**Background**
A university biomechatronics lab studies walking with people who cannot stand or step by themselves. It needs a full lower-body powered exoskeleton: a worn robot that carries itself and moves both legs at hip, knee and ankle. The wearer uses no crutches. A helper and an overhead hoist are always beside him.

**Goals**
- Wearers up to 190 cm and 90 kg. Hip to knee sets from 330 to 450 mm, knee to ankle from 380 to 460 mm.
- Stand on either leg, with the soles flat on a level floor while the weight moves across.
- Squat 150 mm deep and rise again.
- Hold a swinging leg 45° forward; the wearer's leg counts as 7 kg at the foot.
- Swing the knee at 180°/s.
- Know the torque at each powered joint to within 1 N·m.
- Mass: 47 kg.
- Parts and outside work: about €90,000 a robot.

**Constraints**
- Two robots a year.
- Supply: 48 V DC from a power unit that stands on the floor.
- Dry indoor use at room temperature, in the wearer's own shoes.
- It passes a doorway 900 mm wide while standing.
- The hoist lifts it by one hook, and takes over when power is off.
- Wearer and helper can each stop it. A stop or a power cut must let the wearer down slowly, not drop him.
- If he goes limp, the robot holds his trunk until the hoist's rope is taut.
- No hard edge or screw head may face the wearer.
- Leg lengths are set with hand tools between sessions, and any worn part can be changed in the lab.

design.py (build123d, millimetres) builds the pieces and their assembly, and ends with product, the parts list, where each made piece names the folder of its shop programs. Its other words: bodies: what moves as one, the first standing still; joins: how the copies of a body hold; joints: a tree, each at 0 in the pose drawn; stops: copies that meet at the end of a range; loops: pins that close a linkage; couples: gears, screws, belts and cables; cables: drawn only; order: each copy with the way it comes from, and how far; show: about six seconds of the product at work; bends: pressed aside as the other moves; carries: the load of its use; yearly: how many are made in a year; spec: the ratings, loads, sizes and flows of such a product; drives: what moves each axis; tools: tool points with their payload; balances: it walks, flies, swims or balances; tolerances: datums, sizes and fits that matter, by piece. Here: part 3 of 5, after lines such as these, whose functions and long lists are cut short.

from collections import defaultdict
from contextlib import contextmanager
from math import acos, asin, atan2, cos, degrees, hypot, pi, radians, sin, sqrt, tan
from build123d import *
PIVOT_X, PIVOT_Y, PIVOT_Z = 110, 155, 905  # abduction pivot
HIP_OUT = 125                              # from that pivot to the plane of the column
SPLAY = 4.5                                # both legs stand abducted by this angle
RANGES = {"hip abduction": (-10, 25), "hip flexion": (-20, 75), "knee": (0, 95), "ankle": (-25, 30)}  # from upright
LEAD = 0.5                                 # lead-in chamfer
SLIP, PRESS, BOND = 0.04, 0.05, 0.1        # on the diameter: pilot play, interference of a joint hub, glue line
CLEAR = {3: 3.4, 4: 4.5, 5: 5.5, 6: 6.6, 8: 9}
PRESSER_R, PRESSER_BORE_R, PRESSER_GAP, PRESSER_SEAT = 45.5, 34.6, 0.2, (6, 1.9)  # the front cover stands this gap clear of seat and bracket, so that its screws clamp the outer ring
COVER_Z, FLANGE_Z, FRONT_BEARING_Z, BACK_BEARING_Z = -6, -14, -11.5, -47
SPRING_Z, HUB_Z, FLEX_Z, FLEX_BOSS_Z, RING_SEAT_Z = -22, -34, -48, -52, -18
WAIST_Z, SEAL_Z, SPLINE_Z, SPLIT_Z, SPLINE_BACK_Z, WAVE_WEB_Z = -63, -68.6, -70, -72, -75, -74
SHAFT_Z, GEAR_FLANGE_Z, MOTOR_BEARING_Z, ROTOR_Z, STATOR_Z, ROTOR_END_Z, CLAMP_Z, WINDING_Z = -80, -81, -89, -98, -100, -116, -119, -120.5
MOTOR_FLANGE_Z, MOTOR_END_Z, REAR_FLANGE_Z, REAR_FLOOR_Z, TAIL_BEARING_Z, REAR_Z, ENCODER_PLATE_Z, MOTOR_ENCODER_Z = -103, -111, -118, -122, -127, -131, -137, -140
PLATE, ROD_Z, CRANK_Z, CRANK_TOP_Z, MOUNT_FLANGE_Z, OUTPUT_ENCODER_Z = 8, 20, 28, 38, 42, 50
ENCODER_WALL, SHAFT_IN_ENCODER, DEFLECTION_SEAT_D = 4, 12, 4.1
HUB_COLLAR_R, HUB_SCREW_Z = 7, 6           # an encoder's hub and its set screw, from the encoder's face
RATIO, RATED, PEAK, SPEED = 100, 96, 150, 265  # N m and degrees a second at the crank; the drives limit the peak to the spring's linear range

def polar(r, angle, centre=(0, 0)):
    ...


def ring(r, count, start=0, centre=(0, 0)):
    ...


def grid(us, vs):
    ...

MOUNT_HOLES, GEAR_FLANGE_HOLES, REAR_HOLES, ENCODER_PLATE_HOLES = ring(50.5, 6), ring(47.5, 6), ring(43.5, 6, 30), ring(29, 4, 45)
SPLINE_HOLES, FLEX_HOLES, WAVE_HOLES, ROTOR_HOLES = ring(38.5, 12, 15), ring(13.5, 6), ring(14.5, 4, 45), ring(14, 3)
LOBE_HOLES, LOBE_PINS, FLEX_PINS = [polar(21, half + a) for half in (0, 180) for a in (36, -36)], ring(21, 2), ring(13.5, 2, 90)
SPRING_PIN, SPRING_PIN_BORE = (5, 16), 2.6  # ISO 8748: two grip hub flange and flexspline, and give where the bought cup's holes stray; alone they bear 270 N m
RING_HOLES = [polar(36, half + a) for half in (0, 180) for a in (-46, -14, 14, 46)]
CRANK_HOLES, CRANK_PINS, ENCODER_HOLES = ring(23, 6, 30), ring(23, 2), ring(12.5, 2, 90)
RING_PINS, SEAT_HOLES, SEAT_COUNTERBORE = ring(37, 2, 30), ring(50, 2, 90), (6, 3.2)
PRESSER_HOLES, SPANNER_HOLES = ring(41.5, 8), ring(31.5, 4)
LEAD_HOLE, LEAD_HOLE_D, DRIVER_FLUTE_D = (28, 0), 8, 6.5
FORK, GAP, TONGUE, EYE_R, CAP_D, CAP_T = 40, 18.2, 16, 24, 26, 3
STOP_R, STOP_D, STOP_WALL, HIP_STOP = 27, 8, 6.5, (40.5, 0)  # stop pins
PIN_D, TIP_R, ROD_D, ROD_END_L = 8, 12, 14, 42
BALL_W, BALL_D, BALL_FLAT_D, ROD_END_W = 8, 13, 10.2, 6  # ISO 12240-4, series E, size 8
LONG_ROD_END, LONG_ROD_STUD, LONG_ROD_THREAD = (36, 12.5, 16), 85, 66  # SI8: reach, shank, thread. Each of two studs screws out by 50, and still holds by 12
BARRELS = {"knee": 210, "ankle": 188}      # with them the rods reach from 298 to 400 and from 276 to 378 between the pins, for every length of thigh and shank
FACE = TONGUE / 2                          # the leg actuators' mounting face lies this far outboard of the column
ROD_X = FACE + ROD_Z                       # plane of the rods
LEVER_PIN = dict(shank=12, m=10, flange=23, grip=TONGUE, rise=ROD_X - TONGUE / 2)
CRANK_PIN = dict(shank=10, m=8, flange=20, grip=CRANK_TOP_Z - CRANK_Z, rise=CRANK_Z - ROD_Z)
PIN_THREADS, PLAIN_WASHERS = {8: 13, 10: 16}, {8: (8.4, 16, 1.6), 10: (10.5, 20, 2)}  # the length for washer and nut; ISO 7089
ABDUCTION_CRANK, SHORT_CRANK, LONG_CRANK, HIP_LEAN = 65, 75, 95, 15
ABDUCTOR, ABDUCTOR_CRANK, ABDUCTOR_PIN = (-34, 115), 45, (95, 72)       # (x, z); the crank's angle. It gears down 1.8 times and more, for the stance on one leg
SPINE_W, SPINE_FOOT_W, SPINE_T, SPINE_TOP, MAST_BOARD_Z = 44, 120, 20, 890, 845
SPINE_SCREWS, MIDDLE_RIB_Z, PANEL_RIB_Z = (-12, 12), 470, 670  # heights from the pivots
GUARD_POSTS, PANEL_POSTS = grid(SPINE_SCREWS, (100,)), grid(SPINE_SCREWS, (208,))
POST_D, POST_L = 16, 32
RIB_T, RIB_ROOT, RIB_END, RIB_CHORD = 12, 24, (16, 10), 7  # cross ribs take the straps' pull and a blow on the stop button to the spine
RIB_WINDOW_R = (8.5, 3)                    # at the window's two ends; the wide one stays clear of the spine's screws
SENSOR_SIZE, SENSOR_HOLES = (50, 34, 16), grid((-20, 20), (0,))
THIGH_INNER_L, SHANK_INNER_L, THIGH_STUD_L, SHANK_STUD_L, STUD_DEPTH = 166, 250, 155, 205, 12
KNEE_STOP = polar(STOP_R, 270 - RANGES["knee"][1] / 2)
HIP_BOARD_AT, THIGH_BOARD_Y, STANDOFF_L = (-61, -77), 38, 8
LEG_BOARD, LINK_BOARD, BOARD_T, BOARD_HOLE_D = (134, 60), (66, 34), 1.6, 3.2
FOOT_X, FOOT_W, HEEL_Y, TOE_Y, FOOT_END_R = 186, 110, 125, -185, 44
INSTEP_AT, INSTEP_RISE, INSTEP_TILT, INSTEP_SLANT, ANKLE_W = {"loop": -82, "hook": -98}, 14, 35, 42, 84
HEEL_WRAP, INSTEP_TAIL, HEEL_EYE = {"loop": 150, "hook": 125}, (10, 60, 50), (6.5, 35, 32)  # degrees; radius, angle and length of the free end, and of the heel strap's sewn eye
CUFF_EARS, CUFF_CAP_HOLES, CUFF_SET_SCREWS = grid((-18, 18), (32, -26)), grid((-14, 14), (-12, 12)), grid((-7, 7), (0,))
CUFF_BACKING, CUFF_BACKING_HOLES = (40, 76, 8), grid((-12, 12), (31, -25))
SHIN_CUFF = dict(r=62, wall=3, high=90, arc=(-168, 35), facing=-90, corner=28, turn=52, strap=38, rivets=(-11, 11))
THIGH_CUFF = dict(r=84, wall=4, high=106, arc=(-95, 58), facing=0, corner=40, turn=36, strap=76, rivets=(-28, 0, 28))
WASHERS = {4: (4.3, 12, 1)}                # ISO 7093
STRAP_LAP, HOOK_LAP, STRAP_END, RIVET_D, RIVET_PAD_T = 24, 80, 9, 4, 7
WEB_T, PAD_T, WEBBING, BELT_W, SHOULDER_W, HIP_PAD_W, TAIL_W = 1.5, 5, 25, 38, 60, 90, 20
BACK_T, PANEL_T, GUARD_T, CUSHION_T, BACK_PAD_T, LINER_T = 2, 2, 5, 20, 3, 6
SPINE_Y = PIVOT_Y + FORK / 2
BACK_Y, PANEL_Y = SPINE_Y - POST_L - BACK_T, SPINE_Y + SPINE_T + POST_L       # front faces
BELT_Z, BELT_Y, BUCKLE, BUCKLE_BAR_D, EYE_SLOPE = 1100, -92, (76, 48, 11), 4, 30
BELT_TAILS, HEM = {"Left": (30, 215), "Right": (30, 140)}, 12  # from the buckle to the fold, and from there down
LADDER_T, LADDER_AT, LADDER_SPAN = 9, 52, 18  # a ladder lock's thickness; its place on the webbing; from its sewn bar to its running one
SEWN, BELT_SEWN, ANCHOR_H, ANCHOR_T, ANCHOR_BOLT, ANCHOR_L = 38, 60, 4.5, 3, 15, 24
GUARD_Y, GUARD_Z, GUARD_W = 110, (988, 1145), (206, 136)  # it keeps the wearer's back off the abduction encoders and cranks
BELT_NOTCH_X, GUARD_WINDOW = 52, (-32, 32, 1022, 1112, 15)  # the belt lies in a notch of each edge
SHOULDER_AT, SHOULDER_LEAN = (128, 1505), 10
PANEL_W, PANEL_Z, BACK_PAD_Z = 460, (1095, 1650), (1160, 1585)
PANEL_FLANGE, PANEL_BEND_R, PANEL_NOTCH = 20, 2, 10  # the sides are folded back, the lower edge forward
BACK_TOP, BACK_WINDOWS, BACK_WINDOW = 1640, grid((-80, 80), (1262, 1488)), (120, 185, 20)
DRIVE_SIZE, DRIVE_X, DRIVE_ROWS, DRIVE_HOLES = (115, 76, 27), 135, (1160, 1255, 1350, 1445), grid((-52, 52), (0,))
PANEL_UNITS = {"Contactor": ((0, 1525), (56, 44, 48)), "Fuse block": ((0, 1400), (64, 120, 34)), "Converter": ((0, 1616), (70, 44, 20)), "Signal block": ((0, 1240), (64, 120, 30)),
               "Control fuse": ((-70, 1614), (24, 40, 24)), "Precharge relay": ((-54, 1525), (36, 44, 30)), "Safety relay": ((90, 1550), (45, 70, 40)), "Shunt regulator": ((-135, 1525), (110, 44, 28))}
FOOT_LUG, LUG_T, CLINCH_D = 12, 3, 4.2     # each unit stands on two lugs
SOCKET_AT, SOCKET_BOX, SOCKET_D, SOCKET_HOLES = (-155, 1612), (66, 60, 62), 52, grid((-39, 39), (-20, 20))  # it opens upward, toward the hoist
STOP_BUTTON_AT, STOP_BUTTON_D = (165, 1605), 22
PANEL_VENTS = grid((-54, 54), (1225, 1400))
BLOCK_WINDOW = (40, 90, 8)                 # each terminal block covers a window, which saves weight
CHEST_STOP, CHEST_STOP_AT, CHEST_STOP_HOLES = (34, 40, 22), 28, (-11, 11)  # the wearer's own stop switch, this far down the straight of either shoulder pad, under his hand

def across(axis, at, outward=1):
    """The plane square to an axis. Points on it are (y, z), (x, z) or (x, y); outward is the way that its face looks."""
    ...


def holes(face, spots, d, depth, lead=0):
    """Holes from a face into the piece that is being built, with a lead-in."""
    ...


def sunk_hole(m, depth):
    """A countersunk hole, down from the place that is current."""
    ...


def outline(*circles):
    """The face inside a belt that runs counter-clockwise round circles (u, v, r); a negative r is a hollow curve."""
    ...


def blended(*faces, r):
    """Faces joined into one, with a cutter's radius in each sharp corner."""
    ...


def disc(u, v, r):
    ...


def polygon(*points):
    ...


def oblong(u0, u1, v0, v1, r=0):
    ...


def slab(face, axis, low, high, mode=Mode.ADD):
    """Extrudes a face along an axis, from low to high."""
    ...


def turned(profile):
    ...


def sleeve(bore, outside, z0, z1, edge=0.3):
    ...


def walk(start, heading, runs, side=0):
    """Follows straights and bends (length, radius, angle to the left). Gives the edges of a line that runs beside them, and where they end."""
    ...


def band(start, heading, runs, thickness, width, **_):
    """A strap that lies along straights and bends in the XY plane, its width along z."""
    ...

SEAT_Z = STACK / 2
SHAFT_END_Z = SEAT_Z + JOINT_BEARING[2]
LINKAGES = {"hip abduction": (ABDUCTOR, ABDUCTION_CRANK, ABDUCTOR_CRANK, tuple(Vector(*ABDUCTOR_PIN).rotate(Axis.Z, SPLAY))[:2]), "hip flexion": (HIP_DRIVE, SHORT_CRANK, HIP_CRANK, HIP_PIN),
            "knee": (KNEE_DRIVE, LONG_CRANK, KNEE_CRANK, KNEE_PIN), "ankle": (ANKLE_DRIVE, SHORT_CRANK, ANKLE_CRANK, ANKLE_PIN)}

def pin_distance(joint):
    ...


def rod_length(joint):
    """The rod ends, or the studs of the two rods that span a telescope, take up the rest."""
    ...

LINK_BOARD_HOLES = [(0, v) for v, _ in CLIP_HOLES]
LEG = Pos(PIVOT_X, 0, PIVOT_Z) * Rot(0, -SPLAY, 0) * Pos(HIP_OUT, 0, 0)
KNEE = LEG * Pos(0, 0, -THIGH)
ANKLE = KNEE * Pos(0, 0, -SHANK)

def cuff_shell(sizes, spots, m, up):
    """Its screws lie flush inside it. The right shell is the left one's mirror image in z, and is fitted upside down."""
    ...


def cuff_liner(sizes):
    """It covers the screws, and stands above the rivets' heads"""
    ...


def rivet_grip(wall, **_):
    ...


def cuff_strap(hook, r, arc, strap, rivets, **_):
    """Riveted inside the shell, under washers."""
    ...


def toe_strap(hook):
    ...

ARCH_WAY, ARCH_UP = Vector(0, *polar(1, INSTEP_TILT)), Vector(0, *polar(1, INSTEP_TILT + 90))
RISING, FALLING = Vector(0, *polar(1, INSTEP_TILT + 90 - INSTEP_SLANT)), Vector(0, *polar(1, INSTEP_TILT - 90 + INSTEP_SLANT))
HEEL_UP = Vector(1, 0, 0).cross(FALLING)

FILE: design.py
def instep_way(half):
    """Its side and screw; the straight before the arch, the arch's radius and advance; the straight after it, and the plane and runs round the heel."""
    def arch(half):
        side, wrap = (1, ANKLE_W / 2 + WEB_T) if half == "hook" else (-1, ANKLE_W / 2)
        r = ((FOOT_W + WEB_T) / 2 + wrap) / 2
        return side, wrap, Vector(side * (FOOT_W + WEB_T) / 2, INSTEP_AT[half], 0), r, pi * r * tan(radians(INSTEP_SLANT))

    (side, wrap, screw, r, advance), (_, _, first, _, first_advance) = arch(half), arch("loop")
    end = first + RISING * INSTEP_RISE + ARCH_WAY * first_advance
    centre = Vector(0, end.Y, end.Z) + FALLING * ((HEEL_Y - end.Y - HEEL_UP.Y * WEBBING / 2) / FALLING.Y - ANKLE_W / 2 - 1.5 * WEB_T)
    rise = (centre - screw - ARCH_WAY * advance).dot(HEEL_UP) / RISING.dot(HEEL_UP)
    fall = (centre - screw - RISING * rise - ARCH_WAY * advance).dot(FALLING)
    bend, angle, tail = INSTEP_TAIL
    runs = [(0, wrap, -side * HEEL_WRAP[half])] + [(WEB_T * 2, bend, side * angle), (tail, 0, 0)] * (half == "hook")
    return dict(side=side, screw=screw, rise=rise, r=r, advance=advance, fall=fall, heel=Plane(centre, x_dir=(1, 0, 0), z_dir=HEEL_UP), runs=runs)


def instep_strap(side, screw, rise, r, advance, fall, heel, runs):
    def section(middle, along, outward):
        return polygon(*(tuple(middle + along * u + outward * v * WEB_T / 2) for u, v in ((-1, -1), (1, -1), (1, 1), (-1, 1))))

    across_foot, slanted = Vector(side, 0, 0), ARCH_WAY * (WEBBING / 2 / cos(radians(INSTEP_SLANT)))
    start = screw + RISING * rise
    end = start + ARCH_WAY * advance - across_foot * 2 * r
    with BuildPart() as part:
        loft([section(screw - RISING * STRAP_END, RISING.cross(Vector(1, 0, 0)) * (WEBBING / 2), across_foot), section(start, slanted, across_foot)])
        outward = [across_foot * cos(radians(angle)) + ARCH_UP * sin(radians(angle)) for angle in range(0, 181, 10)]
        loft([section(start + (way - across_foot) * r + ARCH_WAY * (advance * k / (len(outward) - 1)), slanted, way) for k, way in enumerate(outward)])
        loft([section(end, slanted, across_foot), section(end + FALLING * fall, HEEL_UP * (WEBBING / 2), across_foot)])
        with BuildPart(mode=Mode.PRIVATE) as wrap:
            band((end.X, 0), 90, runs, WEB_T, WEBBING)
        add(heel * wrap.part)
        holes(across("x", screw.X + side * WEB_T, side), [(screw.Y, 0)], CLEAR[4], 2 * WEB_T)
    return part.part


def heel_strap():
    """Drawn in (y, z). Its eye takes both instep straps, and is sewn shut below them."""
    (r, angle, sewn), heel = HEEL_EYE, instep_way("hook")["heel"]
    top = (heel.origin + FALLING * (ANKLE_W / 2) + HEEL_UP * (WEBBING / 2)).Z
    runs = [(STRAP_END + top, r, 180), (WEBBING, r, angle), ((2 * r * cos(radians(angle)) - LAP) / sin(radians(angle)), r, -angle), (sewn, 0, 0)]
    return dict(start=(HEEL_Y + WEB_T / 2, -STRAP_END), heading=90, runs=runs, thickness=WEB_T, width=WEBBING, holes=[(STRAP_END, 0, CLEAR[4])])


def run_length(runs):
    return sum(length + radius * radians(abs(angle)) for length, radius, angle in runs)


def beside(runs, side):
    """The same straights and bends, for a strap that lies to their left by that much."""
    return [(length, radius - side if angle > 0 else radius + side, angle) for length, radius, angle in runs]


# The shoulder harness is drawn in (y, z) from SHOULDER_AT, and leans outward toward the hips.
ON_PAD, UNDER_PAD = (PAD_T + WEB_T) / 2, (PAD_T + LINER_T) / 2
SHOULDER_R, CHEST_R, CHEST_SLOPE, LIFTER_SLOPE, UNDERARM_R, UNDERARM_SLOPE, TURN_R = 54, 140, 67, 25, 30, 33, 12
SHOULDER_START = (BACK_Y - CUSHION_T - BACK_PAD_T - PAD_T / 2, -45)
SHOULDER_RUNS = [(45, SHOULDER_R, 90 + CHEST_SLOPE), (135, CHEST_R, 90 - CHEST_SLOPE), (55, 0, 0)]


# In an adjuster a strap runs round one bar and back under a second, which pinches it on itself as long as it pulls.
LOOP_R, FOLD_R, LAP = (BUCKLE_BAR_D + WEB_T) / 2, 1.5 * WEB_T, WEB_T + 0.1
EYE_L = (2 * LOOP_R * cos(radians(EYE_SLOPE)) - LAP) / sin(radians(EYE_SLOPE))
PINCH_BAR = 2 * LOOP_R * sin(radians(EYE_SLOPE)) + EYE_L * cos(radians(EYE_SLOPE))  # from the first bar


def eye(length, way):
    return [(length, LOOP_R, way * (180 + EYE_SLOPE)), (EYE_L, LOOP_R, -way * EYE_SLOPE)]

def from_eye(start, heading, way, runs):
    """A strap that begins in a sewn eye, and leaves its bar at start with these runs; way is the side that the eye turns to, seen from the strap."""
    end = walk(start, heading + 180, [*eye(0, way), (SEWN, 0, 0)])[1]
    return dict(start=(end.X, end.Y), heading=heading + 180, runs=[(SEWN, LOOP_R, way * EYE_SLOPE), (EYE_L, LOOP_R, -way * (180 + EYE_SLOPE)), *runs])


def shoulder_way():
    """From the upper anchor over the shoulder pad and under the arm to the lower one."""
    bar, over = BACK_Y - ANCHOR_H, SHOULDER_R + ON_PAD
    meets = polar(over, 90 + LIFTER_SLOPE, (SHOULDER_START[0] - SHOULDER_R, 0))
    lifter = (bar - LOOP_R * sin(radians(LIFTER_SLOPE)) - meets[0]) / cos(radians(LIFTER_SLOPE))
    start, heading = polar(lifter, LIFTER_SLOPE, meets), 180 + LIFTER_SLOPE
    runs = [(lifter, over, CHEST_SLOPE - LIFTER_SLOPE), *beside(SHOULDER_RUNS[1:2], -ON_PAD), (SHOULDER_RUNS[2][0] + 10, UNDERARM_R, 90 - UNDERARM_SLOPE)]
    y = walk(start, heading, runs)[1].X
    return start, heading, runs + [((bar - LOOP_R * sin(radians(UNDERARM_SLOPE)) - y) / cos(radians(UNDERARM_SLOPE)), 0, 0)]


def chest_holes(runs, d):
    """For the stop switch, in the straight that follows these runs."""
    return [(run_length(runs) + CHEST_STOP_AT + along, 0, d) for along in CHEST_STOP_HOLES]


def shoulder_webbing():
    """Its eyes are sewn round the upper anchor's bar and the ladder lock's first one."""
    start, heading, runs = shoulder_way()
    web = from_eye(start, heading, -1, [*runs[:3], *eye(LADDER_AT, -1), (SEWN, 0, 0)])
    return dict(web, thickness=WEB_T, width=WEBBING, holes=chest_holes(web["runs"][:4], CLEAR[4]))


def shoulder_tail():
    """It runs from the lower anchor up through the ladder lock; its free end hangs down, and pulls the harness tight."""
    start, heading, runs = shoulder_way()
    tail = [*eye(runs[3][0] - LADDER_AT - LADDER_SPAN, 1), (12, TURN_R, UNDERARM_SLOPE - 90), (152, FOLD_R, -180), (HEM, 0, 0)]
    return dict(from_eye(tuple(walk(start, heading, runs)[1])[:2], 180 - UNDERARM_SLOPE, 1, tail), thickness=WEB_T, width=TAIL_W)


HIP_PAD_BACK, HIP_PAD_R, BELT_R, WING_TURN, WING_L, GUARD_TURN = 68, 95, 45, 65, 32, 12  # the pad's wings come round the hips to the front, under the belt
HIP_PAD_X, HIP_PAD_Y = HIP_PAD_BACK + HIP_PAD_R, GUARD_Y - PAD_T / 2 - HIP_PAD_R
HIP_PAD_SIDE = HIP_PAD_Y - BELT_Y - BELT_R - WING_L * cos(radians(WING_TURN))
BELT_X, BUCKLE_BAR_X = HIP_PAD_X + ON_PAD, (BUCKLE[0] - BUCKLE_BAR_D) / 2 - PINCH_BAR


def hip_pad():
    r = BELT_R - ON_PAD
    tip = walk((HIP_PAD_X, HIP_PAD_Y), -90, [(HIP_PAD_SIDE, r, -WING_TURN), (WING_L, 0, 0)])[1]
    runs = [(WING_L, r, WING_TURN), (HIP_PAD_SIDE, HIP_PAD_R, 90), (2 * HIP_PAD_BACK, HIP_PAD_R, 90), (HIP_PAD_SIDE, r, WING_TURN), (WING_L, 0, 0)]
    return dict(start=(tip.X, tip.Y), heading=90 - WING_TURN, runs=runs, thickness=PAD_T, width=HIP_PAD_W, corner=30)


def belt_half(out, hang, up):
    """From behind the guard round the hip pad and through an adjuster of the buckle; its free end folds over and hangs down. The two ends let the girth out to 1200, and take it in to 700."""
    y, r, turn = GUARD_Y + GUARD_T + WEB_T * (1 - up / 2), HIP_PAD_R + ON_PAD, radians(GUARD_TURN)
    slant = (y - TURN_R - HIP_PAD_Y - (r - TURN_R) * cos(turn)) / sin(turn)
    x = HIP_PAD_BACK + (r - TURN_R) * sin(turn) - slant * cos(turn)
    runs = [(BELT_SEWN / 2 + x, TURN_R, -GUARD_TURN), (slant, r, GUARD_TURN - 90), (HIP_PAD_SIDE, BELT_R, -WING_TURN), (WING_L, BELT_R, WING_TURN - 90),
            *eye(BELT_X - BELT_R - WING_L * sin(radians(WING_TURN)) - BUCKLE_BAR_X, 1), (out, 0, 0)]
    return dict(start=(-BELT_SEWN / 2, y), heading=0, runs=runs, thickness=WEB_T, width=BELT_W, hang=hang, up=up)


HANDS = {"Left": 1, "Right": -1}
STRAPS = {
    **{f"{side} shin cuff": cuff_shell(SHIN_CUFF, CUFF_EARS, 4, up) for side, up in HANDS.items()}, "Shin liner": cuff_liner(SHIN_CUFF),
    **{f"{side} thigh cuff": cuff_shell(THIGH_CUFF, CUFF_BACKING_HOLES, 5, up) for side, up in HANDS.items()}, "Thigh liner": cuff_liner(THIGH_CUFF),
    **{f"{name} {half} strap": cuff_strap(half == "hook", **sizes) for name, sizes in (("Shin", SHIN_CUFF), ("Thigh", THIGH_CUFF)) for half in ("hook", "loop")},
    **{f"Toe {half} strap": toe_strap(half == "hook") for half in ("hook", "loop")}, "Heel strap": heel_strap(),
    "Shoulder pad": dict(start=SHOULDER_START, heading=90, runs=SHOULDER_RUNS, thickness=PAD_T, width=SHOULDER_W, corner=18, holes=chest_holes(SHOULDER_RUNS[:2], CLEAR[4])),
    "Shoulder liner": dict(start=(SHOULDER_START[0] - UNDER_PAD, SHOULDER_START[1]), heading=90, runs=beside(SHOULDER_RUNS, UNDER_PAD), thickness=LINER_T, width=SHOULDER_W, corner=18,
                           holes=chest_holes(beside(SHOULDER_RUNS[:2], UNDER_PAD), WASHERS[4][1] + 1)),
    "Shoulder webbing": shoulder_webbing(), "Shoulder tail": shoulder_tail(), "Hip pad": hip_pad(),
    **{f"{side} belt": belt_half(*BELT_TAILS[side], up) for side, up in HANDS.items()},
}


def on_strap(name, along, side=0):
    """A place on a strap's middle: x runs along it, y across it, z out of its left face."""
    strap = STRAPS[name]
    line = Wire(walk(strap["start"], strap["heading"], strap["runs"])[0])
    share = along / line.length
    return Plane(line @ share, x_dir=line % share, z_dir=Vector(0, 0, 1).cross(line % share)).location * Pos(0, side, 0)


def strap(name):
    sizes = STRAPS[name]
    with BuildPart() as part:
        band(**sizes)
        for along, side, d in sizes.get("holes", ()):
            with Locations(on_strap(name, along, side)):
                Cylinder(d / 2, 2 * sizes["thickness"], mode=Mode.SUBTRACT)
        for along, side, m in sizes.get("sunk", ()):
            with Locations(on_strap(name, along, side) * Pos(0, 0, sizes["thickness"] / 2)):
                sunk_hole(m, 2 * sizes["thickness"])
        if "corner" in sizes:
            ends = [on_strap(name, along).position for along in (0, run_length(sizes["runs"]))]
            fillet([e for e in part.edges() if abs(e.length - sizes["thickness"]) < 1e-3 and any(hypot(e.center().X - p.X, e.center().Y - p.Y) < 1e-3 for p in ends)], sizes["corner"])
    return part.part


def make_shin_hook_strap():
    return strap("Shin hook strap")


def make_shin_loop_strap():
    return strap("Shin loop strap")


def make_thigh_hook_strap():
    return strap("Thigh hook strap")


def make_thigh_loop_strap():
    return strap("Thigh loop strap")


def make_instep_hook_strap():
    return instep_strap(**instep_way("hook"))


def make_instep_loop_strap():
    return instep_strap(**instep_way("loop"))


def make_heel_strap():
    return strap("Heel strap")


def make_toe_hook_strap():
    return strap("Toe hook strap")


def make_toe_loop_strap():
    return strap("Toe loop strap")


def make_shoulder_pad():
    return strap("Shoulder pad")


def make_shoulder_liner():
    return strap("Shoulder liner")


def make_shoulder_webbing():
    return strap("Shoulder webbing")


def make_shoulder_tail():
    return strap("Shoulder tail")


def make_hip_pad():
    return strap("Hip pad")


def belt_with_tail(name):
    """The free end turns over on a line at 45 degrees, hangs down and ends in a hem."""
    sizes = STRAPS[name]
    fold, half, down = walk(sizes["start"], sizes["heading"], sizes["runs"])[1], BELT_W / 2, -sizes["up"]
    line, onward = Vector(1, 0, down).normalized(), Vector(1, 0, -down).normalized()
    x, z = fold.X + pi * FOLD_R / sqrt(2), down * pi * FOLD_R / sqrt(2)
    with BuildPart() as part:
        band(**dict(sizes, runs=sizes["runs"][:-1]))
        near = fold.X - sizes["runs"][-1][0]
        slab(polygon((near, half * down), (near, -half * down), (fold.X - half, -half * down), (fold.X + half, half * down)), "y", fold.Y - WEB_T / 2, fold.Y + WEB_T / 2)
        sections = []
        for angle in map(radians, range(0, 181, 15)):
            outward = onward * sin(angle) + Vector(0, cos(angle), 0)
            middle = fold + (outward - Vector(0, 1, 0)) * FOLD_R + line * FOLD_R * angle
            sections.append(polygon(*(tuple(middle + line * u * half * sqrt(2) + outward * v * WEB_T / 2) for u, v in ((-1, -1), (1, -1), (1, 1), (-1, 1)))))
        loft(sections)
        y, plain = fold.Y - 2 * FOLD_R, z + BELT_W * down
        slab(polygon((x - half, z - half * down), (x + half, z + half * down), (x + half, plain), (x - half, plain)), "y", y - WEB_T / 2, y + WEB_T / 2)
        with BuildPart(mode=Mode.PRIVATE) as tail:
            band((y, plain), 90 * down, [(sizes["hang"] - BELT_W, FOLD_R, 180 * down), (HEM, 0, 0)], WEB_T, BELT_W)
        add(Plane.YZ.offset(x) * tail.part)
    return part.part


def make_left_belt():
    return belt_with_tail("Left belt")


def make_right_belt():
    return belt_with_tail("Right belt")


def make_chest_loop():
    with BuildPart() as loop:
        slab(oblong(-SHOULDER_W / 2, SHOULDER_W / 2, -20, 0), "z", 0, WEB_T)
    return loop.part


def make_ladder_lock():
    """Origin in its sewn bar."""
    bars = [(0, 0, WEBBING), (LADDER_SPAN, 0, TAIL_W), (LADDER_SPAN + PINCH_BAR, -LAP, TAIL_W)]
    with BuildPart() as lock:
        slab(outline((0, 0, LADDER_T / 2), (LADDER_SPAN + PINCH_BAR, -1, LADDER_T / 2 - 1)), "z", -WEBBING / 2 - 3.5, WEBBING / 2 + 3.5)
        for x0, x1, wide in ((-LADDER_T, LADDER_SPAN / 2, WEBBING), (0, 3 * LADDER_SPAN, TAIL_W)):
            slab(oblong(x0, x1, -LADDER_T, LADDER_T), "z", -wide / 2 - 0.5, wide / 2 + 0.5, Mode.SUBTRACT)
        for x, y, wide in bars:
            slab(disc(x, y, BUCKLE_BAR_D / 2), "z", -wide / 2 - 0.5, wide / 2 + 0.5)
    return lock.part


def make_strap_anchor():
    """Origin in its bar; x runs along the back plate to its bolt, y out of the plate."""
    inside, top = WEBBING / 2 + 0.5, ANCHOR_T - ANCHOR_H
    with BuildPart() as anchor:
        slab(outline((0, 0, ANCHOR_H), (ANCHOR_L - ANCHOR_T / 2, top - ANCHOR_T / 2, ANCHOR_T / 2)), "z", -inside - ANCHOR_T, inside + ANCHOR_T)
        slab(oblong(-ANCHOR_L, ANCHOR_L, top, ANCHOR_L) + oblong(-ANCHOR_L, ANCHOR_H + 1, -ANCHOR_L, ANCHOR_L), "z", -inside, inside, Mode.SUBTRACT)
        slab(disc(0, 0, BUCKLE_BAR_D / 2), "z", -inside, inside)
        holes(across("y", top), [(ANCHOR_BOLT, 0)], CLEAR[6], ANCHOR_T)
    return anchor.part


def make_chest_stop():
    wide, long, high = CHEST_STOP
    with BuildPart() as stop:
        slab(oblong(-wide / 2, wide / 2, -long / 2, long / 2, 6), "z", 0, high)
        turned([(0, high), (8, high), (8, high + 5), (15, high + 5, 1), (15, high + 13, 4), (0, high + 13)])
        holes(across("z", 0, -1), grid((0,), CHEST_STOP_HOLES), 4, 11)
    return stop.part


def make_buckle():
    (long, high, thick), slot = BUCKLE, BELT_W / 2 + 0.5
    with BuildPart() as buckle:
        slab(oblong(-long / 2, long / 2, -high / 2, high / 2, 5), "y", -thick / 2, thick / 2)
        for side in (1, -1):
            slab(disc(-4, side * (high / 2 + 6), 14), "y", -thick, thick, Mode.SUBTRACT)
            slab(oblong(*sorted((side * (BUCKLE_BAR_X - 7), side * long)), -slot, slot), "y", -thick, thick, Mode.SUBTRACT)
            for x, y in ((BUCKLE_BAR_X, 0), (BUCKLE_BAR_X + PINCH_BAR, -LAP)):
                slab(disc(side * x, y, BUCKLE_BAR_D / 2), "z", -slot, slot)
            slab(outline((-9, side * 16, 1), (8, side * 14, 1)), "y", -thick, thick, Mode.SUBTRACT)  # beside the prongs
        slab(oblong(11, 12, -high, high), "y", -thick, 1 - thick / 2, Mode.SUBTRACT)
    return buckle.part


# ================================================================ back
SHOULDER = Pos(SHOULDER_AT[0], 0, SHOULDER_AT[1]) * Rot(0, -SHOULDER_LEAN, 0) * Plane.YZ.location


def anchor_places():
    start, heading, runs = shoulder_way()
    upper, lower = polar(LOOP_R, heading + 90, start), polar(LOOP_R, 90 - UNDERARM_SLOPE, tuple(walk(start, heading, runs)[1]))
    return SHOULDER * Pos(*upper) * Rot(0, 0, 90), SHOULDER * Pos(*lower) * Rot(0, 0, 90) * Rot(0, 180, 0)


ANCHORS = anchor_places()
UPPER_BOLT, LOWER_BOLT = (tuple((at * Pos(ANCHOR_BOLT, 0, 0)).position)[::2] for at in ANCHORS)
BACK_RIBS = (LOWER_BOLT[1] - PIVOT_Z, MIDDLE_RIB_Z, UPPER_BOLT[1] - PIVOT_Z)


def at_spine(z):
    return grid(SPINE_SCREWS, (PIVOT_Z + z,))


def rib_ends(bolt, z):
    return grid((-bolt[0], bolt[0]), (PIVOT_Z + z,))


GUARD_HOLES = at_spine(GUARD_POSTS[0][1]) + at_spine(BACK_RIBS[0])
PANEL_HOLES, PANEL_RIB_ENDS = at_spine(PANEL_POSTS[0][1]) + at_spine(PANEL_RIB_Z), rib_ends(LOWER_BOLT, PANEL_RIB_Z)


def rib(bolt):
    """y = 0 lies on the spine, and y = POST_L carries the sheet. Its two chords run together at the bolts."""
    (long, deep), half = RIB_END, RIB_T / 2
    right = [(RIB_ROOT, 0), (bolt - long / 2, POST_L - deep), (bolt + long / 2, POST_L - deep), (bolt + long / 2, POST_L)]
    taper = (POST_L - deep) / (bolt - long / 2 - RIB_ROOT)
    window = [(RIB_ROOT + (POST_L - 2 * (RIB_CHORD + r)) / taper, POST_L - RIB_CHORD - r, r) for r in RIB_WINDOW_R]
    with BuildPart() as part:
        slab(blended(polygon(*right, *((-x, y) for x, y in reversed(right))), r=2), "z", -half, half)
        for side in (1, -1):
            slab(outline(*((side * x, y, r) for x, y, r in window)), "z", -half, half, Mode.SUBTRACT)
        holes(across("y", POST_L), grid(SPINE_SCREWS, (0,)), CLEAR[6], POST_L)
        holes(across("y", POST_L), grid((-bolt, bolt), (0,)), 6, deep)
    return part.part


def make_long_rib():
    return rib(LOWER_BOLT[0])


def make_short_rib():
    return rib(UPPER_BOLT[0])


def make_back_plate():
    """It lies on three ribs and carries only the cushion."""
    wide, high, corner = BACK_WINDOW
    with BuildPart() as plate:
        right = [(*LOWER_BOLT, 26), (250, 1270, -90), (125, BACK_TOP - 35, 35)]
        slab(outline(*right, *((-x, z, r) for x, z, r in reversed(right))), "y", 0, BACK_T)
        for x, z in BACK_WINDOWS:
            slab(oblong(x - wide / 2, x + wide / 2, z - high / 2, z + high / 2, corner), "y", 0, BACK_T, Mode.SUBTRACT)
        for z, bolt in zip(BACK_RIBS, (LOWER_BOLT, UPPER_BOLT, UPPER_BOLT)):
            holes(across("y", BACK_T), at_spine(z) + rib_ends(bolt, z), CLEAR[6], BACK_T)
    return plate.part


def guard_apron():
    return oblong(-GUARD_W[0] / 2, GUARD_W[0] / 2, GUARD_Z[0], BELT_Z - HIP_PAD_W / 2 - 1)


def make_back_guard():
    """Its screws lie flush under the pads."""
    with BuildPart() as guard:
        slab(blended(guard_apron(), oblong(-GUARD_W[1] / 2, GUARD_W[1] / 2, *GUARD_Z), r=12), "y", 0, GUARD_T)
        slab(oblong(*GUARD_WINDOW), "y", 0, GUARD_T, Mode.SUBTRACT)
        for side in (1, -1):
            slab(oblong(*sorted((side * BELT_NOTCH_X, side * GUARD_W[0])), BELT_Z - BELT_W / 2 - 3, BELT_Z + BELT_W / 2 + 3, 2), "y", 0, GUARD_T, Mode.SUBTRACT)
        with Locations(Plane.XZ), Locations(*GUARD_HOLES):
            sunk_hole(6, GUARD_T)
    return guard.part


def make_guard_pad():
    with BuildPart() as pad:
        slab(blended(guard_apron(), r=12), "y", -PAD_T, 0)
    return pad.part


def back_layer(thickness, heads=()):
    with BuildPart() as layer:
        slab(oblong(-165, 165, *BACK_PAD_Z, 45), "y", -thickness, 0)
        if heads:
            holes(across("y", 0), heads, 16, thickness)
    return layer.part


def make_back_cushion():
    return back_layer(CUSHION_T, at_spine(MIDDLE_RIB_Z) + rib_ends(UPPER_BOLT, MIDDLE_RIB_Z))


def make_back_pad():
    return back_layer(BACK_PAD_T)


DRIVES_AT = grid((DRIVE_X, -DRIVE_X), DRIVE_ROWS)


def unit_holes(size):
    return grid((0,), (-(size[1] + FOOT_LUG) / 2, (size[1] + FOOT_LUG) / 2))


PANEL_FITTINGS = [("Servo drive", at, DRIVE_HOLES) for at in DRIVES_AT] + [(name, at, unit_holes(size)) for name, (at, size) in PANEL_UNITS.items()] + [("Tether socket", SOCKET_AT, SOCKET_HOLES)]
PANEL_NUTS = [(x + u, z + v) for _, (x, z), spots in PANEL_FITTINGS for u, v in spots]


PANEL_FOLD = PANEL_BEND_R + PANEL_T  # from the outside of a flange to the flat


def panel_flat():
    """What stays flat, with its openings, in (x, z); each corner is notched between the folds."""
    (low, high), half = PANEL_Z, PANEL_W / 2
    flat = oblong(PANEL_FOLD - half, half - PANEL_FOLD, low + PANEL_NOTCH, high - PANEL_NOTCH) + oblong(PANEL_NOTCH - half, half - PANEL_NOTCH, low + PANEL_FOLD, high)
    flat -= [outline((x, z - 60, 15), (x, z + 60, 15)) for x, z in PANEL_VENTS]
    wide, tall, r = BLOCK_WINDOW
    flat -= [oblong(x - wide / 2, x + wide / 2, z - tall / 2, z + tall / 2, r) for (x, z), _ in (PANEL_UNITS["Fuse block"], PANEL_UNITS["Signal block"])]
    flat -= [disc(*at, CLEAR[6] / 2) for at in PANEL_HOLES + PANEL_RIB_ENDS] + [disc(*at, CLINCH_D / 2) for at in PANEL_NUTS]
    return flat - disc(*STOP_BUTTON_AT, (STOP_BUTTON_D + 0.3) / 2)  # IEC 60947-5-1, 22 mm


def panel_flange(length, way):
    with BuildPart(mode=Mode.PRIVATE) as flange:
        band((0, PANEL_T / 2), 0, [(0, PANEL_BEND_R + PANEL_T / 2, 90 * way), (PANEL_FLANGE - PANEL_FOLD, 0, 0)], PANEL_T, length)
    return flange.part


def make_panel():
    (low, high), half = PANEL_Z, PANEL_W / 2
    side, foot = panel_flange(high - low - 2 * PANEL_NOTCH, 1), panel_flange(PANEL_W - 2 * PANEL_NOTCH, -1)
    with BuildPart() as panel:
        slab(panel_flat(), "y", 0, PANEL_T)
        add(Pos(half - PANEL_FOLD, 0, (low + high) / 2) * side)
        add(Pos(PANEL_FOLD - half, 0, (low + high) / 2) * Rot(0, 180, 0) * side)
        add(Pos(0, 0, low + PANEL_FOLD) * Rot(0, 90, 0) * foot)
    return panel.part


# ---------------------------------------------------------------- bought for the panel
def make_servo_drive():
    long, wide, high = DRIVE_SIZE
    with BuildPart() as drive:
        slab(oblong(-long / 2, long / 2, -wide / 2, wide / 2, 3), "z", 0, LUG_T)
        slab(oblong(FOOT_LUG - long / 2, long / 2 - FOOT_LUG, 10 - wide / 2, wide / 2 - 10, 2), "z", LUG_T, high)
        for x, y in grid((-24, 24), (5 - wide / 2, wide / 2 - 5)):  # keyed terminal plugs
            slab(oblong(x - 18, x + 18, y - 5, y + 5), "z", LUG_T, high - 8)
        holes(across("z", LUG_T), DRIVE_HOLES, CLEAR[3], LUG_T)
    return drive.part


def panel_unit(name, ways=0):
    long, wide, high = size = PANEL_UNITS[name][1]
    with BuildPart() as unit:
        slab(oblong(-long / 2, long / 2, -wide / 2, wide / 2, 3), "z", 0, high)
        slab(oblong(-8, 8, -wide / 2 - FOOT_LUG, wide / 2 + FOOT_LUG, 3), "z", 0, LUG_T)
        holes(across("z", LUG_T), unit_holes(size), CLEAR[3], LUG_T)
        for k in range(1, ways):
            slab(oblong(-long, long, wide * (k / ways - 0.5) - 1, wide * (k / ways - 0.5) + 1), "z", high - 5, high, Mode.SUBTRACT)
    return unit.part


def make_tether_socket():
    wide, long, high = SOCKET_BOX
    with BuildPart() as socket:
        slab(oblong(-wide / 2 - FOOT_LUG, wide / 2 + FOOT_LUG, -long / 2, long / 2, 4), "z", 0, LUG_T)
        slab(oblong(-wide / 2, wide / 2, -long / 2, long / 2, 5), "z", 0, high)
        slab(disc(0, high / 2, SOCKET_D / 2), "y", -long / 2 - 22, 0)
        holes(across("y", -long / 2 - 22, -1), [(0, high / 2)], SOCKET_D - 5, 18, LEAD)
        holes(across("z", LUG_T), SOCKET_HOLES, CLEAR[3], LUG_T)
    return socket.part


def make_stop_button():
    r = STOP_BUTTON_D / 2
    with BuildPart() as button:
        turned([(0, -28), (r, -28, 1), (r, 0), (15, 0), (15, 10, 1), (9, 10), (9, 18), (20, 18, 1), (20, 30, 5), (0, 30)])
    return button.part


def make_button_nut():
    with BuildPart() as nut:
        turned(sleeve(STOP_BUTTON_D, 30, -6, 0))
    return nut.part


def make_inertial_sensor():
    long, wide, high = SENSOR_SIZE
    with BuildPart() as sensor:
        slab(oblong(-long / 2, long / 2, -wide / 2, wide / 2, 3), "z", 0, LUG_T)
        slab(oblong(-15, 15, -wide / 2, wide / 2, 3), "z", 0, high)
        holes(across("z", LUG_T), SENSOR_HOLES, CLEAR[3], LUG_T)
    return sensor.part


# ================================================================ standard parts
CAP_HEADS = {3: (5.5, 2.5), 4: (7, 3), 5: (8.5, 4), 6: (10, 5), 8: (13, 6)}  # head, key
BUTTON_HEADS = {3: (5.7, 2), 4: (7.6, 2.5), 5: (9.5, 3), 6: (10.5, 4), 8: (14, 5)}
NUTS = {("ISO4035", 8): (13, 4), ("ISO7040", 5): (8, 6.2), ("ISO7040", 8): (13, 9.2), ("ISO7040", 10): (16, 11.4)}


def hexagon(flats):
    return polygon(*ring(flats / 2 / cos(radians(30)), 6))


def standard(name):
    """A screw, nut, pin or rivet, from its standard and size."""
    kind, size = name.split()
    d, length = (*map(float, size.lstrip("M").split("x")), 0)[:2]
    shank = [(0, -length), (d / 2, -length, min(0.12 * d, 0.6)), (d / 2, 0)]
    with BuildPart() as part:
        if kind == "ISO4762":
            head, key = CAP_HEADS[d]
            turned(shank + [(head / 2, 0), (head / 2, d, d / 10), (0, d)])
            slab(hexagon(key), "z", 0.45 * d, d, Mode.SUBTRACT)
        elif kind == "ISO7380":
            head, key = BUTTON_HEADS[d]
            turned(shank + [(head / 2, 0), (head / 2, 0.08 * d), (0.42 * head, 0.3 * d), (0.26 * head, 0.55 * d), (0, 0.55 * d)])
            slab(hexagon(key), "z", 0.2 * d, d, Mode.SUBTRACT)
        elif kind == "ISO10642":
            turned(shank[:2] + [(d / 2, -0.62 * d), (1.12 * d, 0), (0, 0)])
            slab(hexagon(BUTTON_HEADS[d][1]), "z", -0.45 * d, 0, Mode.SUBTRACT)
        elif kind == "TAPPING":
            turned(shank + [(2.8, 0), (2.8, 2.2, 0.8), (0, 2.2)])
        elif kind in ("ISO4026", "ROD"):
            turned(shank + [(0, 0)])
            if kind == "ISO4026":
                slab(hexagon(d / 2), "z", -0.4 * d, 0, Mode.SUBTRACT)
        elif kind == "ISO8734":
            turned([(0, 0), (d / 2, 0, d / 10), (d / 2, length, d / 10), (0, length)])
        elif kind == "ISO8748":  # as fitted, its coils drawn as one wall
            turned([(SPRING_PIN_BORE / 2, 0), (d / 2, 0, d / 10), (d / 2, length, d / 10), (SPRING_PIN_BORE / 2, length)])
        elif kind == "RIVET":
            dome = [(0.875 * d * cos(radians(a)), 0.6 * d * sin(radians(a))) for a in (0, 30, 60)] + [(0, 0.6 * d)]
            turned([(d / 2, 0), *dome, *((r, -length - z) for r, z in reversed(dome)), (d / 2, -length)])
        elif kind == "CLINCH":
            turned([(d / 2, -0.9), (CLINCH_D / 2, -0.9), (CLINCH_D / 2, 0), (3.15, 0), (3.15, 1.5), (d / 2, 1.5)])
        elif kind in ("ISO7089", "ISO7093"):
            bore, outside, thick = (WASHERS if kind == "ISO7093" else PLAIN_WASHERS)[d]
            turned(sleeve(bore, outside, 0, thick, 0.1))
        elif kind == "SPACER":
            turned(sleeve(d + 0.2, 2 * d, 0, length, 0.2))
        else:
            flats, high = NUTS[kind, d]
            slab(hexagon(flats), "z", 0, high if kind == "ISO4035" else 0.74 * high)
            slab(disc(0, 0, 0.47 * flats), "z", 0, high)
            holes(across("z", high), [(0, 0)], d, high)
    return part.part


# ================================================================ putting it together
# All is written for the left side; on the right each piece takes the mirrored place, turned over about its own plane of symmetry.
places, bodies, joins, joints, loops, couples, drives, stops, bends, cables = defaultdict(list), {"pelvis": []}, [], [], [], [], [], [], [], []
steps, hand = [[]], [1]
X, Y, Z = Vector(1, 0, 0), Vector(0, 1, 0), Vector(0, 0, 1)


def sided(v):
    return [round(hand[0] * v.X, 4), round(v.Y, 4), round(v.Z, 4)]


def point(frame, *p):
    return sided((frame * Pos(*p)).position)


def direction(frame, way):
    return sided((frame * Pos(way)).position - frame.position)


def called(name):
    return name if name == "pelvis" else f"{'left' if hand[0] > 0 else 'right'} {name}"


def copy(piece, at, body, flip="y"):
    if hand[0] < 0:
        seen, m = Plane(at), lambda v: Vector(-v.X, v.Y, v.Z)
        at = Plane(m(seen.origin), x_dir=m(seen.x_dir) * (-1 if flip == "x" else 1), z_dir=m(seen.z_dir) * (-1 if flip == "z" else 1)).location
    places[piece].append(at)
    name = f"{piece}-{len(places[piece])}"
    bodies.setdefault(called(body), []).append(name)
    return name


def step(names, frame, *moves):
    """A step of the assembly; the moves lead from the pieces' places outward."""
    ways = [direction(frame, move) for move in moves]
    steps[-1].append({"put": names, **({"path": ways} if ways[1:] else {"from": direction(frame, moves[0].normalized()), "travel": round(moves[0].length, 1)} if ways else {})})


def put(piece, at, body, *moves, flip="y", spots=(Pos(),), **joined):
    """Copies of a piece, put in one step and joined (press=, glue=, clamp=, sew=) to what is there."""
    names = [copy(piece, at * spot, body, flip) for spot in spots]
    step(names, at, *moves)
    for how, others in joined.items():
        others = [others] if isinstance(others, str) else others
        joins.extend([a, b, how] for a, b in (zip(names, others) if len(names) == len(others) else grid(names, others)))
    return names if names[1:] else names[0]


@contextmanager
def aside(name, frame, *moves):
    steps.append([])
    yield
    inner = steps.pop()
    steps[-1] += [{"group": name, "steps": inner}]
    step(["@" + name], frame, *moves)


def fasten(size, frame, face, spots, body, *moves, **joined):
    """Screws, nuts or pins that go into a face."""
    plane, out = face
    length = float(size.split("x")[-1]) if "x" in size else 12
    return put(NAMED[size], frame * plane.location * Rot(90 - 90 * out, 0, 0), body, *(moves or [Z * (length + 3)]), spots=[Pos(u, v * out) for u, v in spots], **joined)


def bearing(name, at, way, housing, shaft, shift=0):
    """Both rings of a bearing; housing and shaft are (body,), or (body, copy, join) where the ring is fast. A needle bearing's inner ring may shift."""
    rings = [copy(f"{name} outer ring", at, housing[0]), copy(f"{name} inner ring", at * Pos(0, 0, shift), shaft[0])]
    step(rings, at, way)
    joins.extend([a, *seat[1:]] for a, seat in zip(rings, (housing, shaft)) if seat[1:])
    return rings


def hinge(name, on, moves, frame, axis=Z, **more):
    """Angles have the same sense on both sides."""
    way = [hand[0] * v for v in direction(frame, axis)]
    joints.append({"name": called(name), "type": "hinge", "on": called(on), "moves": called(moves), "at": point(frame, 0, 0, 0), "axis": way, **more})


KINDS = {"ISO4762": "Cap screw", "ISO7380": "Button screw", "ISO10642": "Countersunk screw", "ISO4026": "Set screw", "ISO8734": "Dowel", "ISO4035": "Thin nut", "ISO7040": "Lock nut", "ISO7093": "Washer",
         "ISO7089": "Plain washer", "ROD": "Stud", "RIVET": "Rivet", "CLINCH": "Clinch nut", "TAPPING": "Tapping screw", "SPACER": "Spacer", "ISO8748": "Spring pin"}
# Cap screws are grade 12.9; every screw and stud without a lock nut goes in with threadlocker
DOWELS = [(5, 16), (6, 16), (6, 28), (8, 28), (8, 32), (8, 40)]
FLEX_PIN = "ISO8748 {}x{}".format(*SPRING_PIN)
STANDARD = ["ISO4762 M3x8", "ISO4762 M3x12", "ISO4762 M3x16", "ISO4762 M4x16", "ISO4762 M4x20", "ISO4762 M4x25", "ISO4762 M5x16", "ISO4762 M5x20", "ISO4762 M5x40",
            "ISO4762 M6x20", "ISO4762 M6x30", "ISO4762 M6x35", "ISO4762 M6x40", "ISO4762 M6x50", "ISO4762 M8x45",
            "ISO7380 M3x8", "ISO7380 M4x10", "ISO7380 M4x16", "ISO7380 M6x12", "ISO7380 M6x16", "ISO7380 M6x50", "ISO7380 M8x20", "ISO4026 M3x3", "TAPPING 2.9x9.5",
            "ISO10642 M4x10", "ISO10642 M4x12", "ISO10642 M5x12", "ISO10642 M5x25", "ISO10642 M6x80", *(f"ISO7089 M{m}" for m in PLAIN_WASHERS),
            *(f"{kind} M{m}" for kind, m in NUTS), "CLINCH M3", *(f"ROD M8x{length}" for length in (THIGH_STUD_L, SHANK_STUD_L, LONG_ROD_STUD)), f"SPACER 3x{STANDOFF_L}",
            *(f"RIVET {RIVET_D}x{rivet_grip(**sizes)}" for sizes in (SHIN_CUFF, THIGH_CUFF)), *(f"ISO8734 {d}x{length}" for d, length in DOWELS), *(f"ISO7093 M{m}" for m in WASHERS), FLEX_PIN]
NAMED = {size: f"{KINDS[size.split()[0]]} {size.split()[1]}" for size in STANDARD}


def encoder(at, case_body, hub_body):
    step([copy("Encoder case", at, case_body), copy("Encoder hub", at, hub_body)], at, Z * 20)


def encoder_set_screw(at, body):
    fasten("ISO4026 M3x3", at, across("x", SLIP / 2 - HUB_COLLAR_R, -1), [(0, -HUB_SCREW_Z)], body, Z * 36)


def motor_socket(frame):
    return frame * Pos(*LEAD_HOLE, ENCODER_PLATE_Z) * Rot(180, 0, 0)

def actuator(joint, frame, link, *moves):
    """Builds one actuator aside and puts it on its bracket; frame's x points to where its leads leave."""
    motor, output, tag = f"{joint} rotor", f"{joint} crank", called(joint)
    turned_to = frame * Rot(0, 0, CRANK_TURN[joint])
    motor_encoder = frame * Pos(0, 0, MOTOR_ENCODER_Z) * Rot(180, 0, 0)
    with aside(f"{tag} actuator", frame, *moves):
        housing = put("Gear housing", frame, link)
        with aside(f"{tag} hub", frame, Z * 80):
            hub = put("Hub flange", turned_to, output)
            bearing("Output bearing", frame * Pos(0, 0, BACK_BEARING_Z), Z * -20, (link,), (output, hub, "press"))  # its outer ring floats
            fasten("ISO8734 6x28", turned_to, across("z", HUB_Z - 8), LOBE_PINS, output, Z * 12, press=hub)
            flexspline = put("Flexspline", turned_to, output, Z * -10)
            fasten("ISO4762 M5x16", turned_to, across("z", FLEX_BOSS_Z, -1), FLEX_HOLES, output)
            pins = fasten(FLEX_PIN, turned_to, across("z", FLEX_BOSS_Z), FLEX_PINS, output, Z * 25, press=hub)
            joins.extend([pin, flexspline, "press"] for pin in pins)
        put("Gear seal", frame * Pos(0, 0, (SEAL_Z + SPLINE_Z) / 2), link, Z * -15)
        put("Circular spline", frame, link, Z * -15)
        fasten("ISO4762 M3x12", frame, across("z", SPLINE_BACK_Z, -1), SPLINE_HOLES, link)
        with aside(f"{tag} spring", frame, Z * 32):
            spring = put("Torsion spring", turned_to, output)
            put("Deflection shaft", turned_to, output, Z * 15, press=spring)
        fasten("ISO4762 M5x20", turned_to, across("z", SPRING_Z), LOBE_HOLES, output)
        with aside(f"{tag} cap", frame, Z * 90):
            cap = put("Output cap", turned_to, output)
            fasten("ISO8734 5x16", turned_to, across("z", FLANGE_Z - 16), [(u, hand[0] * v) for u, v in RING_PINS], output, press=cap)
            fasten("ISO8734 5x16", turned_to, across("z", CRANK_Z - 8), CRANK_PINS, output, press=cap)
        fasten("ISO4762 M4x16", turned_to, across("z", RING_SEAT_Z), RING_HOLES, output)
        with aside(f"{tag} crank bearing", frame, Z * 80):
            seat = put("Bearing seat", frame, link)
            bearing("Crank bearing", frame * Pos(0, 0, FRONT_BEARING_Z), Z * 20, (link, seat, "press"), (output, cap, "glue"))
            put("Front cover", frame, link, Z * 15)
            fasten("ISO7380 M3x8", frame, across("z", -PRESSER_SEAT[1]), PRESSER_HOLES, link)
        fasten("ISO4762 M3x8", frame, across("z", -SEAT_COUNTERBORE[1]), SEAT_HOLES, link)
        put("Ring nut", turned_to, output, Z * 70)
        with aside(f"{tag} motor", frame, Z * -15):
            shell = put("Motor housing", frame, link)
            rings = bearing("Motor bearing", frame * Pos(0, 0, MOTOR_BEARING_Z), Z * -35, (link, shell, "press"), (motor,))
            stator = put("Stator", frame, link, Z * -25, glue=shell)
            with aside(f"{tag} shaft", frame, Z * -45):
                shaft = put("Motor shaft", frame, motor, glue=rings[1])
                rotor = put("Rotor", frame, motor, Z * -60, glue=shaft)
                put("Rotor clamp", frame, motor, Z * -40)
                fasten("ISO7380 M3x8", frame, across("z", CLAMP_Z, -1), ROTOR_HOLES, motor)
                bearing("Tail bearing", frame * Pos(0, 0, TAIL_BEARING_Z), Z * -35, (link,), (motor, shaft, "press"))
            with aside(f"{tag} rear cover", frame, Z * -45):
                put("Rear cover", frame, link)
                put("Wave spring", frame * Pos(0, 0, TAIL_BEARING_Z), link, Z * 20)  # it preloads the shaft's two bearings
            fasten("ISO4762 M3x12", frame, across("z", REAR_FLANGE_Z, -1), REAR_HOLES, link)
            with aside(f"{tag} motor encoder", frame, Z * -28):
                put("Encoder plate", frame, link)
                put("Motor socket", motor_socket(frame), link, Z * 10)
                encoder(motor_encoder, link, motor)
                fasten("ISO4762 M3x8", frame, across("z", MOTOR_ENCODER_Z + ENCODER_WALL), ENCODER_HOLES, link)
            fasten("ISO4762 M3x12", frame, across("z", ENCODER_PLATE_Z, -1), ENCODER_PLATE_HOLES, link)
            encoder_set_screw(motor_encoder, motor)
            wave = put("Wave generator", frame, motor, Z * 15)
            fasten("ISO4762 M3x12", frame, across("z", WAVE_WEB_Z), WAVE_HOLES, motor)
        fasten("ISO4762 M3x16", frame, across("z", GEAR_FLANGE_Z, -1), GEAR_FLANGE_HOLES, link)  # flange sealant on this split keeps the grease in
    fasten("ISO4762 M4x20", frame, across("z", PLATE), MOUNT_HOLES, link)
    put("Motor plug", motor_socket(frame), link, Z * 10, X * 30)
    hinge(output, link, output, frame)
    hinge(motor, link, motor, frame)
    couples.append({"follows": called(motor), "drive": called(output), "ratio": -RATIO, "between": [wave, flexspline], "unit": True})
    low, high = travel(joint)
    gains = [leverage(joint, SENSE[joint] * (low + (high - low) * k / 10)) for k in range(11)]  # the drive is rated where the linkage gives least
    drives.append({"joint": tag, "by": [stator, rotor], "rated": int(RATED * min(gains) + 0.01), "peak": int(PEAK * min(gains) + 0.01), "speed": round(SPEED / max(gains)), "brake": False})


def travel(joint):
    """A joint's range from the pose as drawn."""
    return [angle - (SPLAY if joint == "hip abduction" else 0) for angle in RANGES[joint]]


def leverage(joint, turn):
    """Joint torque over crank torque, with the lever turned that far: the ratio of the two arms square to the rod."""
    drive, length, angle, pin = LINKAGES[joint]
    lever = Vector(*pin).rotate(Axis.Z, turn)
    span, side = lever - Vector(*drive), 1 if (Vector(*pin) - Vector(*drive)).cross(Vector(*polar(1, angle))).Z > 0 else -1
    opening = acos((length ** 2 + span.length ** 2 - pin_distance(joint) ** 2) / (2 * length * span.length))
    arm = Vector(*polar(length, degrees(atan2(span.Y, span.X) + side * opening)))
    return lever.cross(arm - span).length / arm.cross(arm - span).length


# Each joint's own frame has z along its axis, and x and y as LINKAGES counts them.
PIVOT = Pos(PIVOT_X, PIVOT_Y, PIVOT_Z)
JOINT_FRAMES = {"hip abduction": PIVOT * Plane.XZ.location, "hip flexion": LEG * Plane.YZ.location, "knee": KNEE * Plane.YZ.location, "ankle": ANKLE * Plane.YZ.location}
LINKS = {"hip abduction": ("pelvis", "hip"), "hip flexion": ("hip", "thigh"), "knee": ("thigh", "shank"), "ankle": ("shank", "foot")}
CRANK_TURN = {joint: sizes[2] + 90 for joint, sizes in LINKAGES.items()}
CRANKS = {ABDUCTION_CRANK: "Abduction crank", SHORT_CRANK: "Short crank", LONG_CRANK: "Long crank"}
SENSE = {"hip abduction": 1, "hip flexion": -1, "knee": 1, "ankle": -1}
STOP_PINS = {"hip abduction": (-STOP_R, 0), "hip flexion": HIP_STOP, "knee": KNEE_STOP}
ABDUCTOR_FACE = SPINE_Y + SPINE_T + PLATE - PIVOT_Y
ACTUATORS = {"hip abduction": JOINT_FRAMES["hip abduction"] * Pos(*ABDUCTOR, -ABDUCTOR_FACE) * Rot(0, 0, -90),
             **{joint: JOINT_FRAMES[joint] * Pos(*LINKAGES[joint][0], FACE) * Rot(0, 0, -90) for joint in ("hip flexion", "knee", "ankle")}}


def joint_sides(joint):
    """A joint's frame toward each cheek, the fork's body and the tongue's."""
    return (JOINT_FRAMES[joint], JOINT_FRAMES[joint] * Rot(180, 0, 0)), *LINKS[joint][::1 if joint.startswith("hip") else -1]


def fit_fork(joint, fork):
    """On the bench, a stepped mandrel presses each bearing in until it is flush with the gap."""
    sides, outer, inner = joint_sides(joint)
    for side in sides:
        bearing("Joint bearing", side * Pos(0, 0, GAP / 2), Z * 15, (outer, fork, "press"), (inner,), SEAT_Z - GAP / 2)
    return fork


def fit_tongue(joint, tongue):
    sides, _, inner = joint_sides(joint)
    for side in sides:
        put("Joint hub", side, inner, Z * 25, press=tongue)
        put("Thrust washer", side * Pos(0, 0, TONGUE / 2), inner, Z * 15)
    return tongue


def close_joint(joint, fork):
    """The tongue has 0.2 of play in the fork, and the shaft slides in by hand; its caps then draw the inner rings in against the hubs."""
    sides, outer, inner = joint_sides(joint)
    put("Joint shaft", sides[0], inner, Z * 50)
    for side in sides:
        put("Joint cap", side * Pos(0, 0, SHAFT_END_Z), inner, Z * 8)
        fasten("ISO7380 M6x12", side, across("z", SHAFT_END_Z + CAP_T), [(0, 0)], inner)
    if joint in STOP_PINS:
        fasten("ISO8734 8x40", sides[0], across("z", -FORK / 2), [STOP_PINS[joint]], outer, press=fork)
    hinge(joint, *LINKS[joint], sides[0], Z * SENSE[joint], range=travel(joint))


def pin_nut(m, at, body, *aside_from):
    """Washer and lock nut on a linkage pin, from the face that they bear on."""
    put(NAMED[f"ISO7089 M{m}"], at, body, Z * (PIN_THREADS[m] + 1), *aside_from)
    put(NAMED[f"ISO7040 M{m}"], at * Pos(0, 0, PLAIN_WASHERS[m][2]), body, Z * PIN_THREADS[m], *aside_from)


def fit_pin(piece, sizes, at, body, host):
    put(piece, at, body, Z * (sizes["grip"] + PIN_THREADS[sizes["m"]] + 3), press=host)
    pin_nut(sizes["m"], at * Rot(180, 0, 0) * Pos(0, 0, sizes["grip"]), body)


def linkage(joint, rod, host):
    """The push rod goes on the lever's pin; then the crank brings its own pin into the rod's other end."""
    child, output, body = LINKS[joint][1], f"{joint} crank", f"{joint} rod"
    turned_to = ACTUATORS[joint] * Rot(0, 0, CRANK_TURN[joint])
    tip, spring_encoder = turned_to * Pos(LINKAGES[joint][1], 0, 0) * Rot(180, 0, 0), turned_to * Pos(0, 0, OUTPUT_ENCODER_Z) * Rot(0, 0, 180)
    lever = (LEG * Pos(-HIP_OUT, PIVOT_Y, 0) * Plane.XZ.location * Pos(*ABDUCTOR_PIN) * Rot(180, 0, 0)) if joint == "hip abduction" else JOINT_FRAMES[joint] * Pos(*LINKAGES[joint][3])
    a, b = (tip * Pos(0, 0, -ROD_Z)).position, (lever * Pos(0, 0, ROD_X)).position
    line, half = Plane((a + b) / 2, x_dir=b - a, z_dir=Plane(turned_to).z_dir).location, (b - a).length / 2
    fit_pin("Lever pin", LEVER_PIN, lever * Pos(0, 0, TONGUE / 2), child, host)
    with aside(f"{called(joint)} rod", lever, Z * 30):
        put(rod, line * Rot(0, 90, 0), body)
        for end, carrier in ((line, child), (line * Rot(0, 0, 180), output)):
            kind, nuts, along = "Rod end", [rod_length(joint) / 2], end * Rot(0, 90, 0)
            if joint in BARRELS:
                reach, _, deep = LONG_ROD_END
                put(NAMED[f"ROD M8x{LONG_ROD_STUD}"], along * Pos(0, 0, half - reach + deep - 2), body, Z * LONG_ROD_THREAD)
                kind, nuts = "Female rod end", nuts + [half - reach - NUTS["ISO4035", 8][1]]
            for at in nuts:
                put(NAMED["ISO4035 M8"], along * Pos(0, 0, at), body, Z * (half - at))
            head = end * Pos(half, 0, 0) * Rot(0, 0, 180)
            step([copy(kind, head, body), copy(f"{kind} ball", head, carrier)], end, X * 28)
    if joint == "hip abduction":  # it goes on upright, beside the bracket, and is then swung in
        steps[-1][-1]["turn"] = {"at": sided(b), "axis": direction(lever, Z), "angle": 35 * hand[0]}
    pin_nut(PIN_D, lever * Pos(0, 0, ROD_X + BALL_W / 2), child)
    with aside(called(output), turned_to, Z * 40):
        fit_pin("Crank pin", CRANK_PIN, tip * Pos(0, 0, -CRANK_Z), output, put(CRANKS[LINKAGES[joint][1]], turned_to, output))
    pin_nut(PIN_D, tip * Pos(0, 0, BALL_W / 2 - ROD_Z), output, X * 60)
    with aside(f"{called(joint)} spring encoder", turned_to, Z * 30):
        put("Encoder mount", turned_to, output)
        encoder(spring_encoder, output, output)
        fasten("ISO4762 M3x8", turned_to, across("z", OUTPUT_ENCODER_Z - ENCODER_WALL, -1), ENCODER_HOLES, output)
    fasten("ISO4762 M4x25", turned_to, across("z", MOUNT_FLANGE_Z), CRANK_HOLES, output, Z * 75)
    encoder_set_screw(spring_encoder, output)
    hinge(body, output, body, turned_to * Pos(LINKAGES[joint][1], 0, ROD_Z))
    loops.append({"between": [called(body), called(child)], "at": sided(b), "axis": direction(turned_to, Z)})


def board_on_spacers(frame, body):
    spots = [Pos(*p) for p in LINK_BOARD_HOLES]
    put(NAMED[f"SPACER 3x{STANDOFF_L}"], frame * Pos(0, 0, -STANDOFF_L), body, Z * 12, spots=spots)
    put("Link board", frame, body, Z * 12, flip="x")
    fasten("ISO4762 M3x16", frame, across("z", BOARD_T), LINK_BOARD_HOLES, body, Z * 22, X * 120)
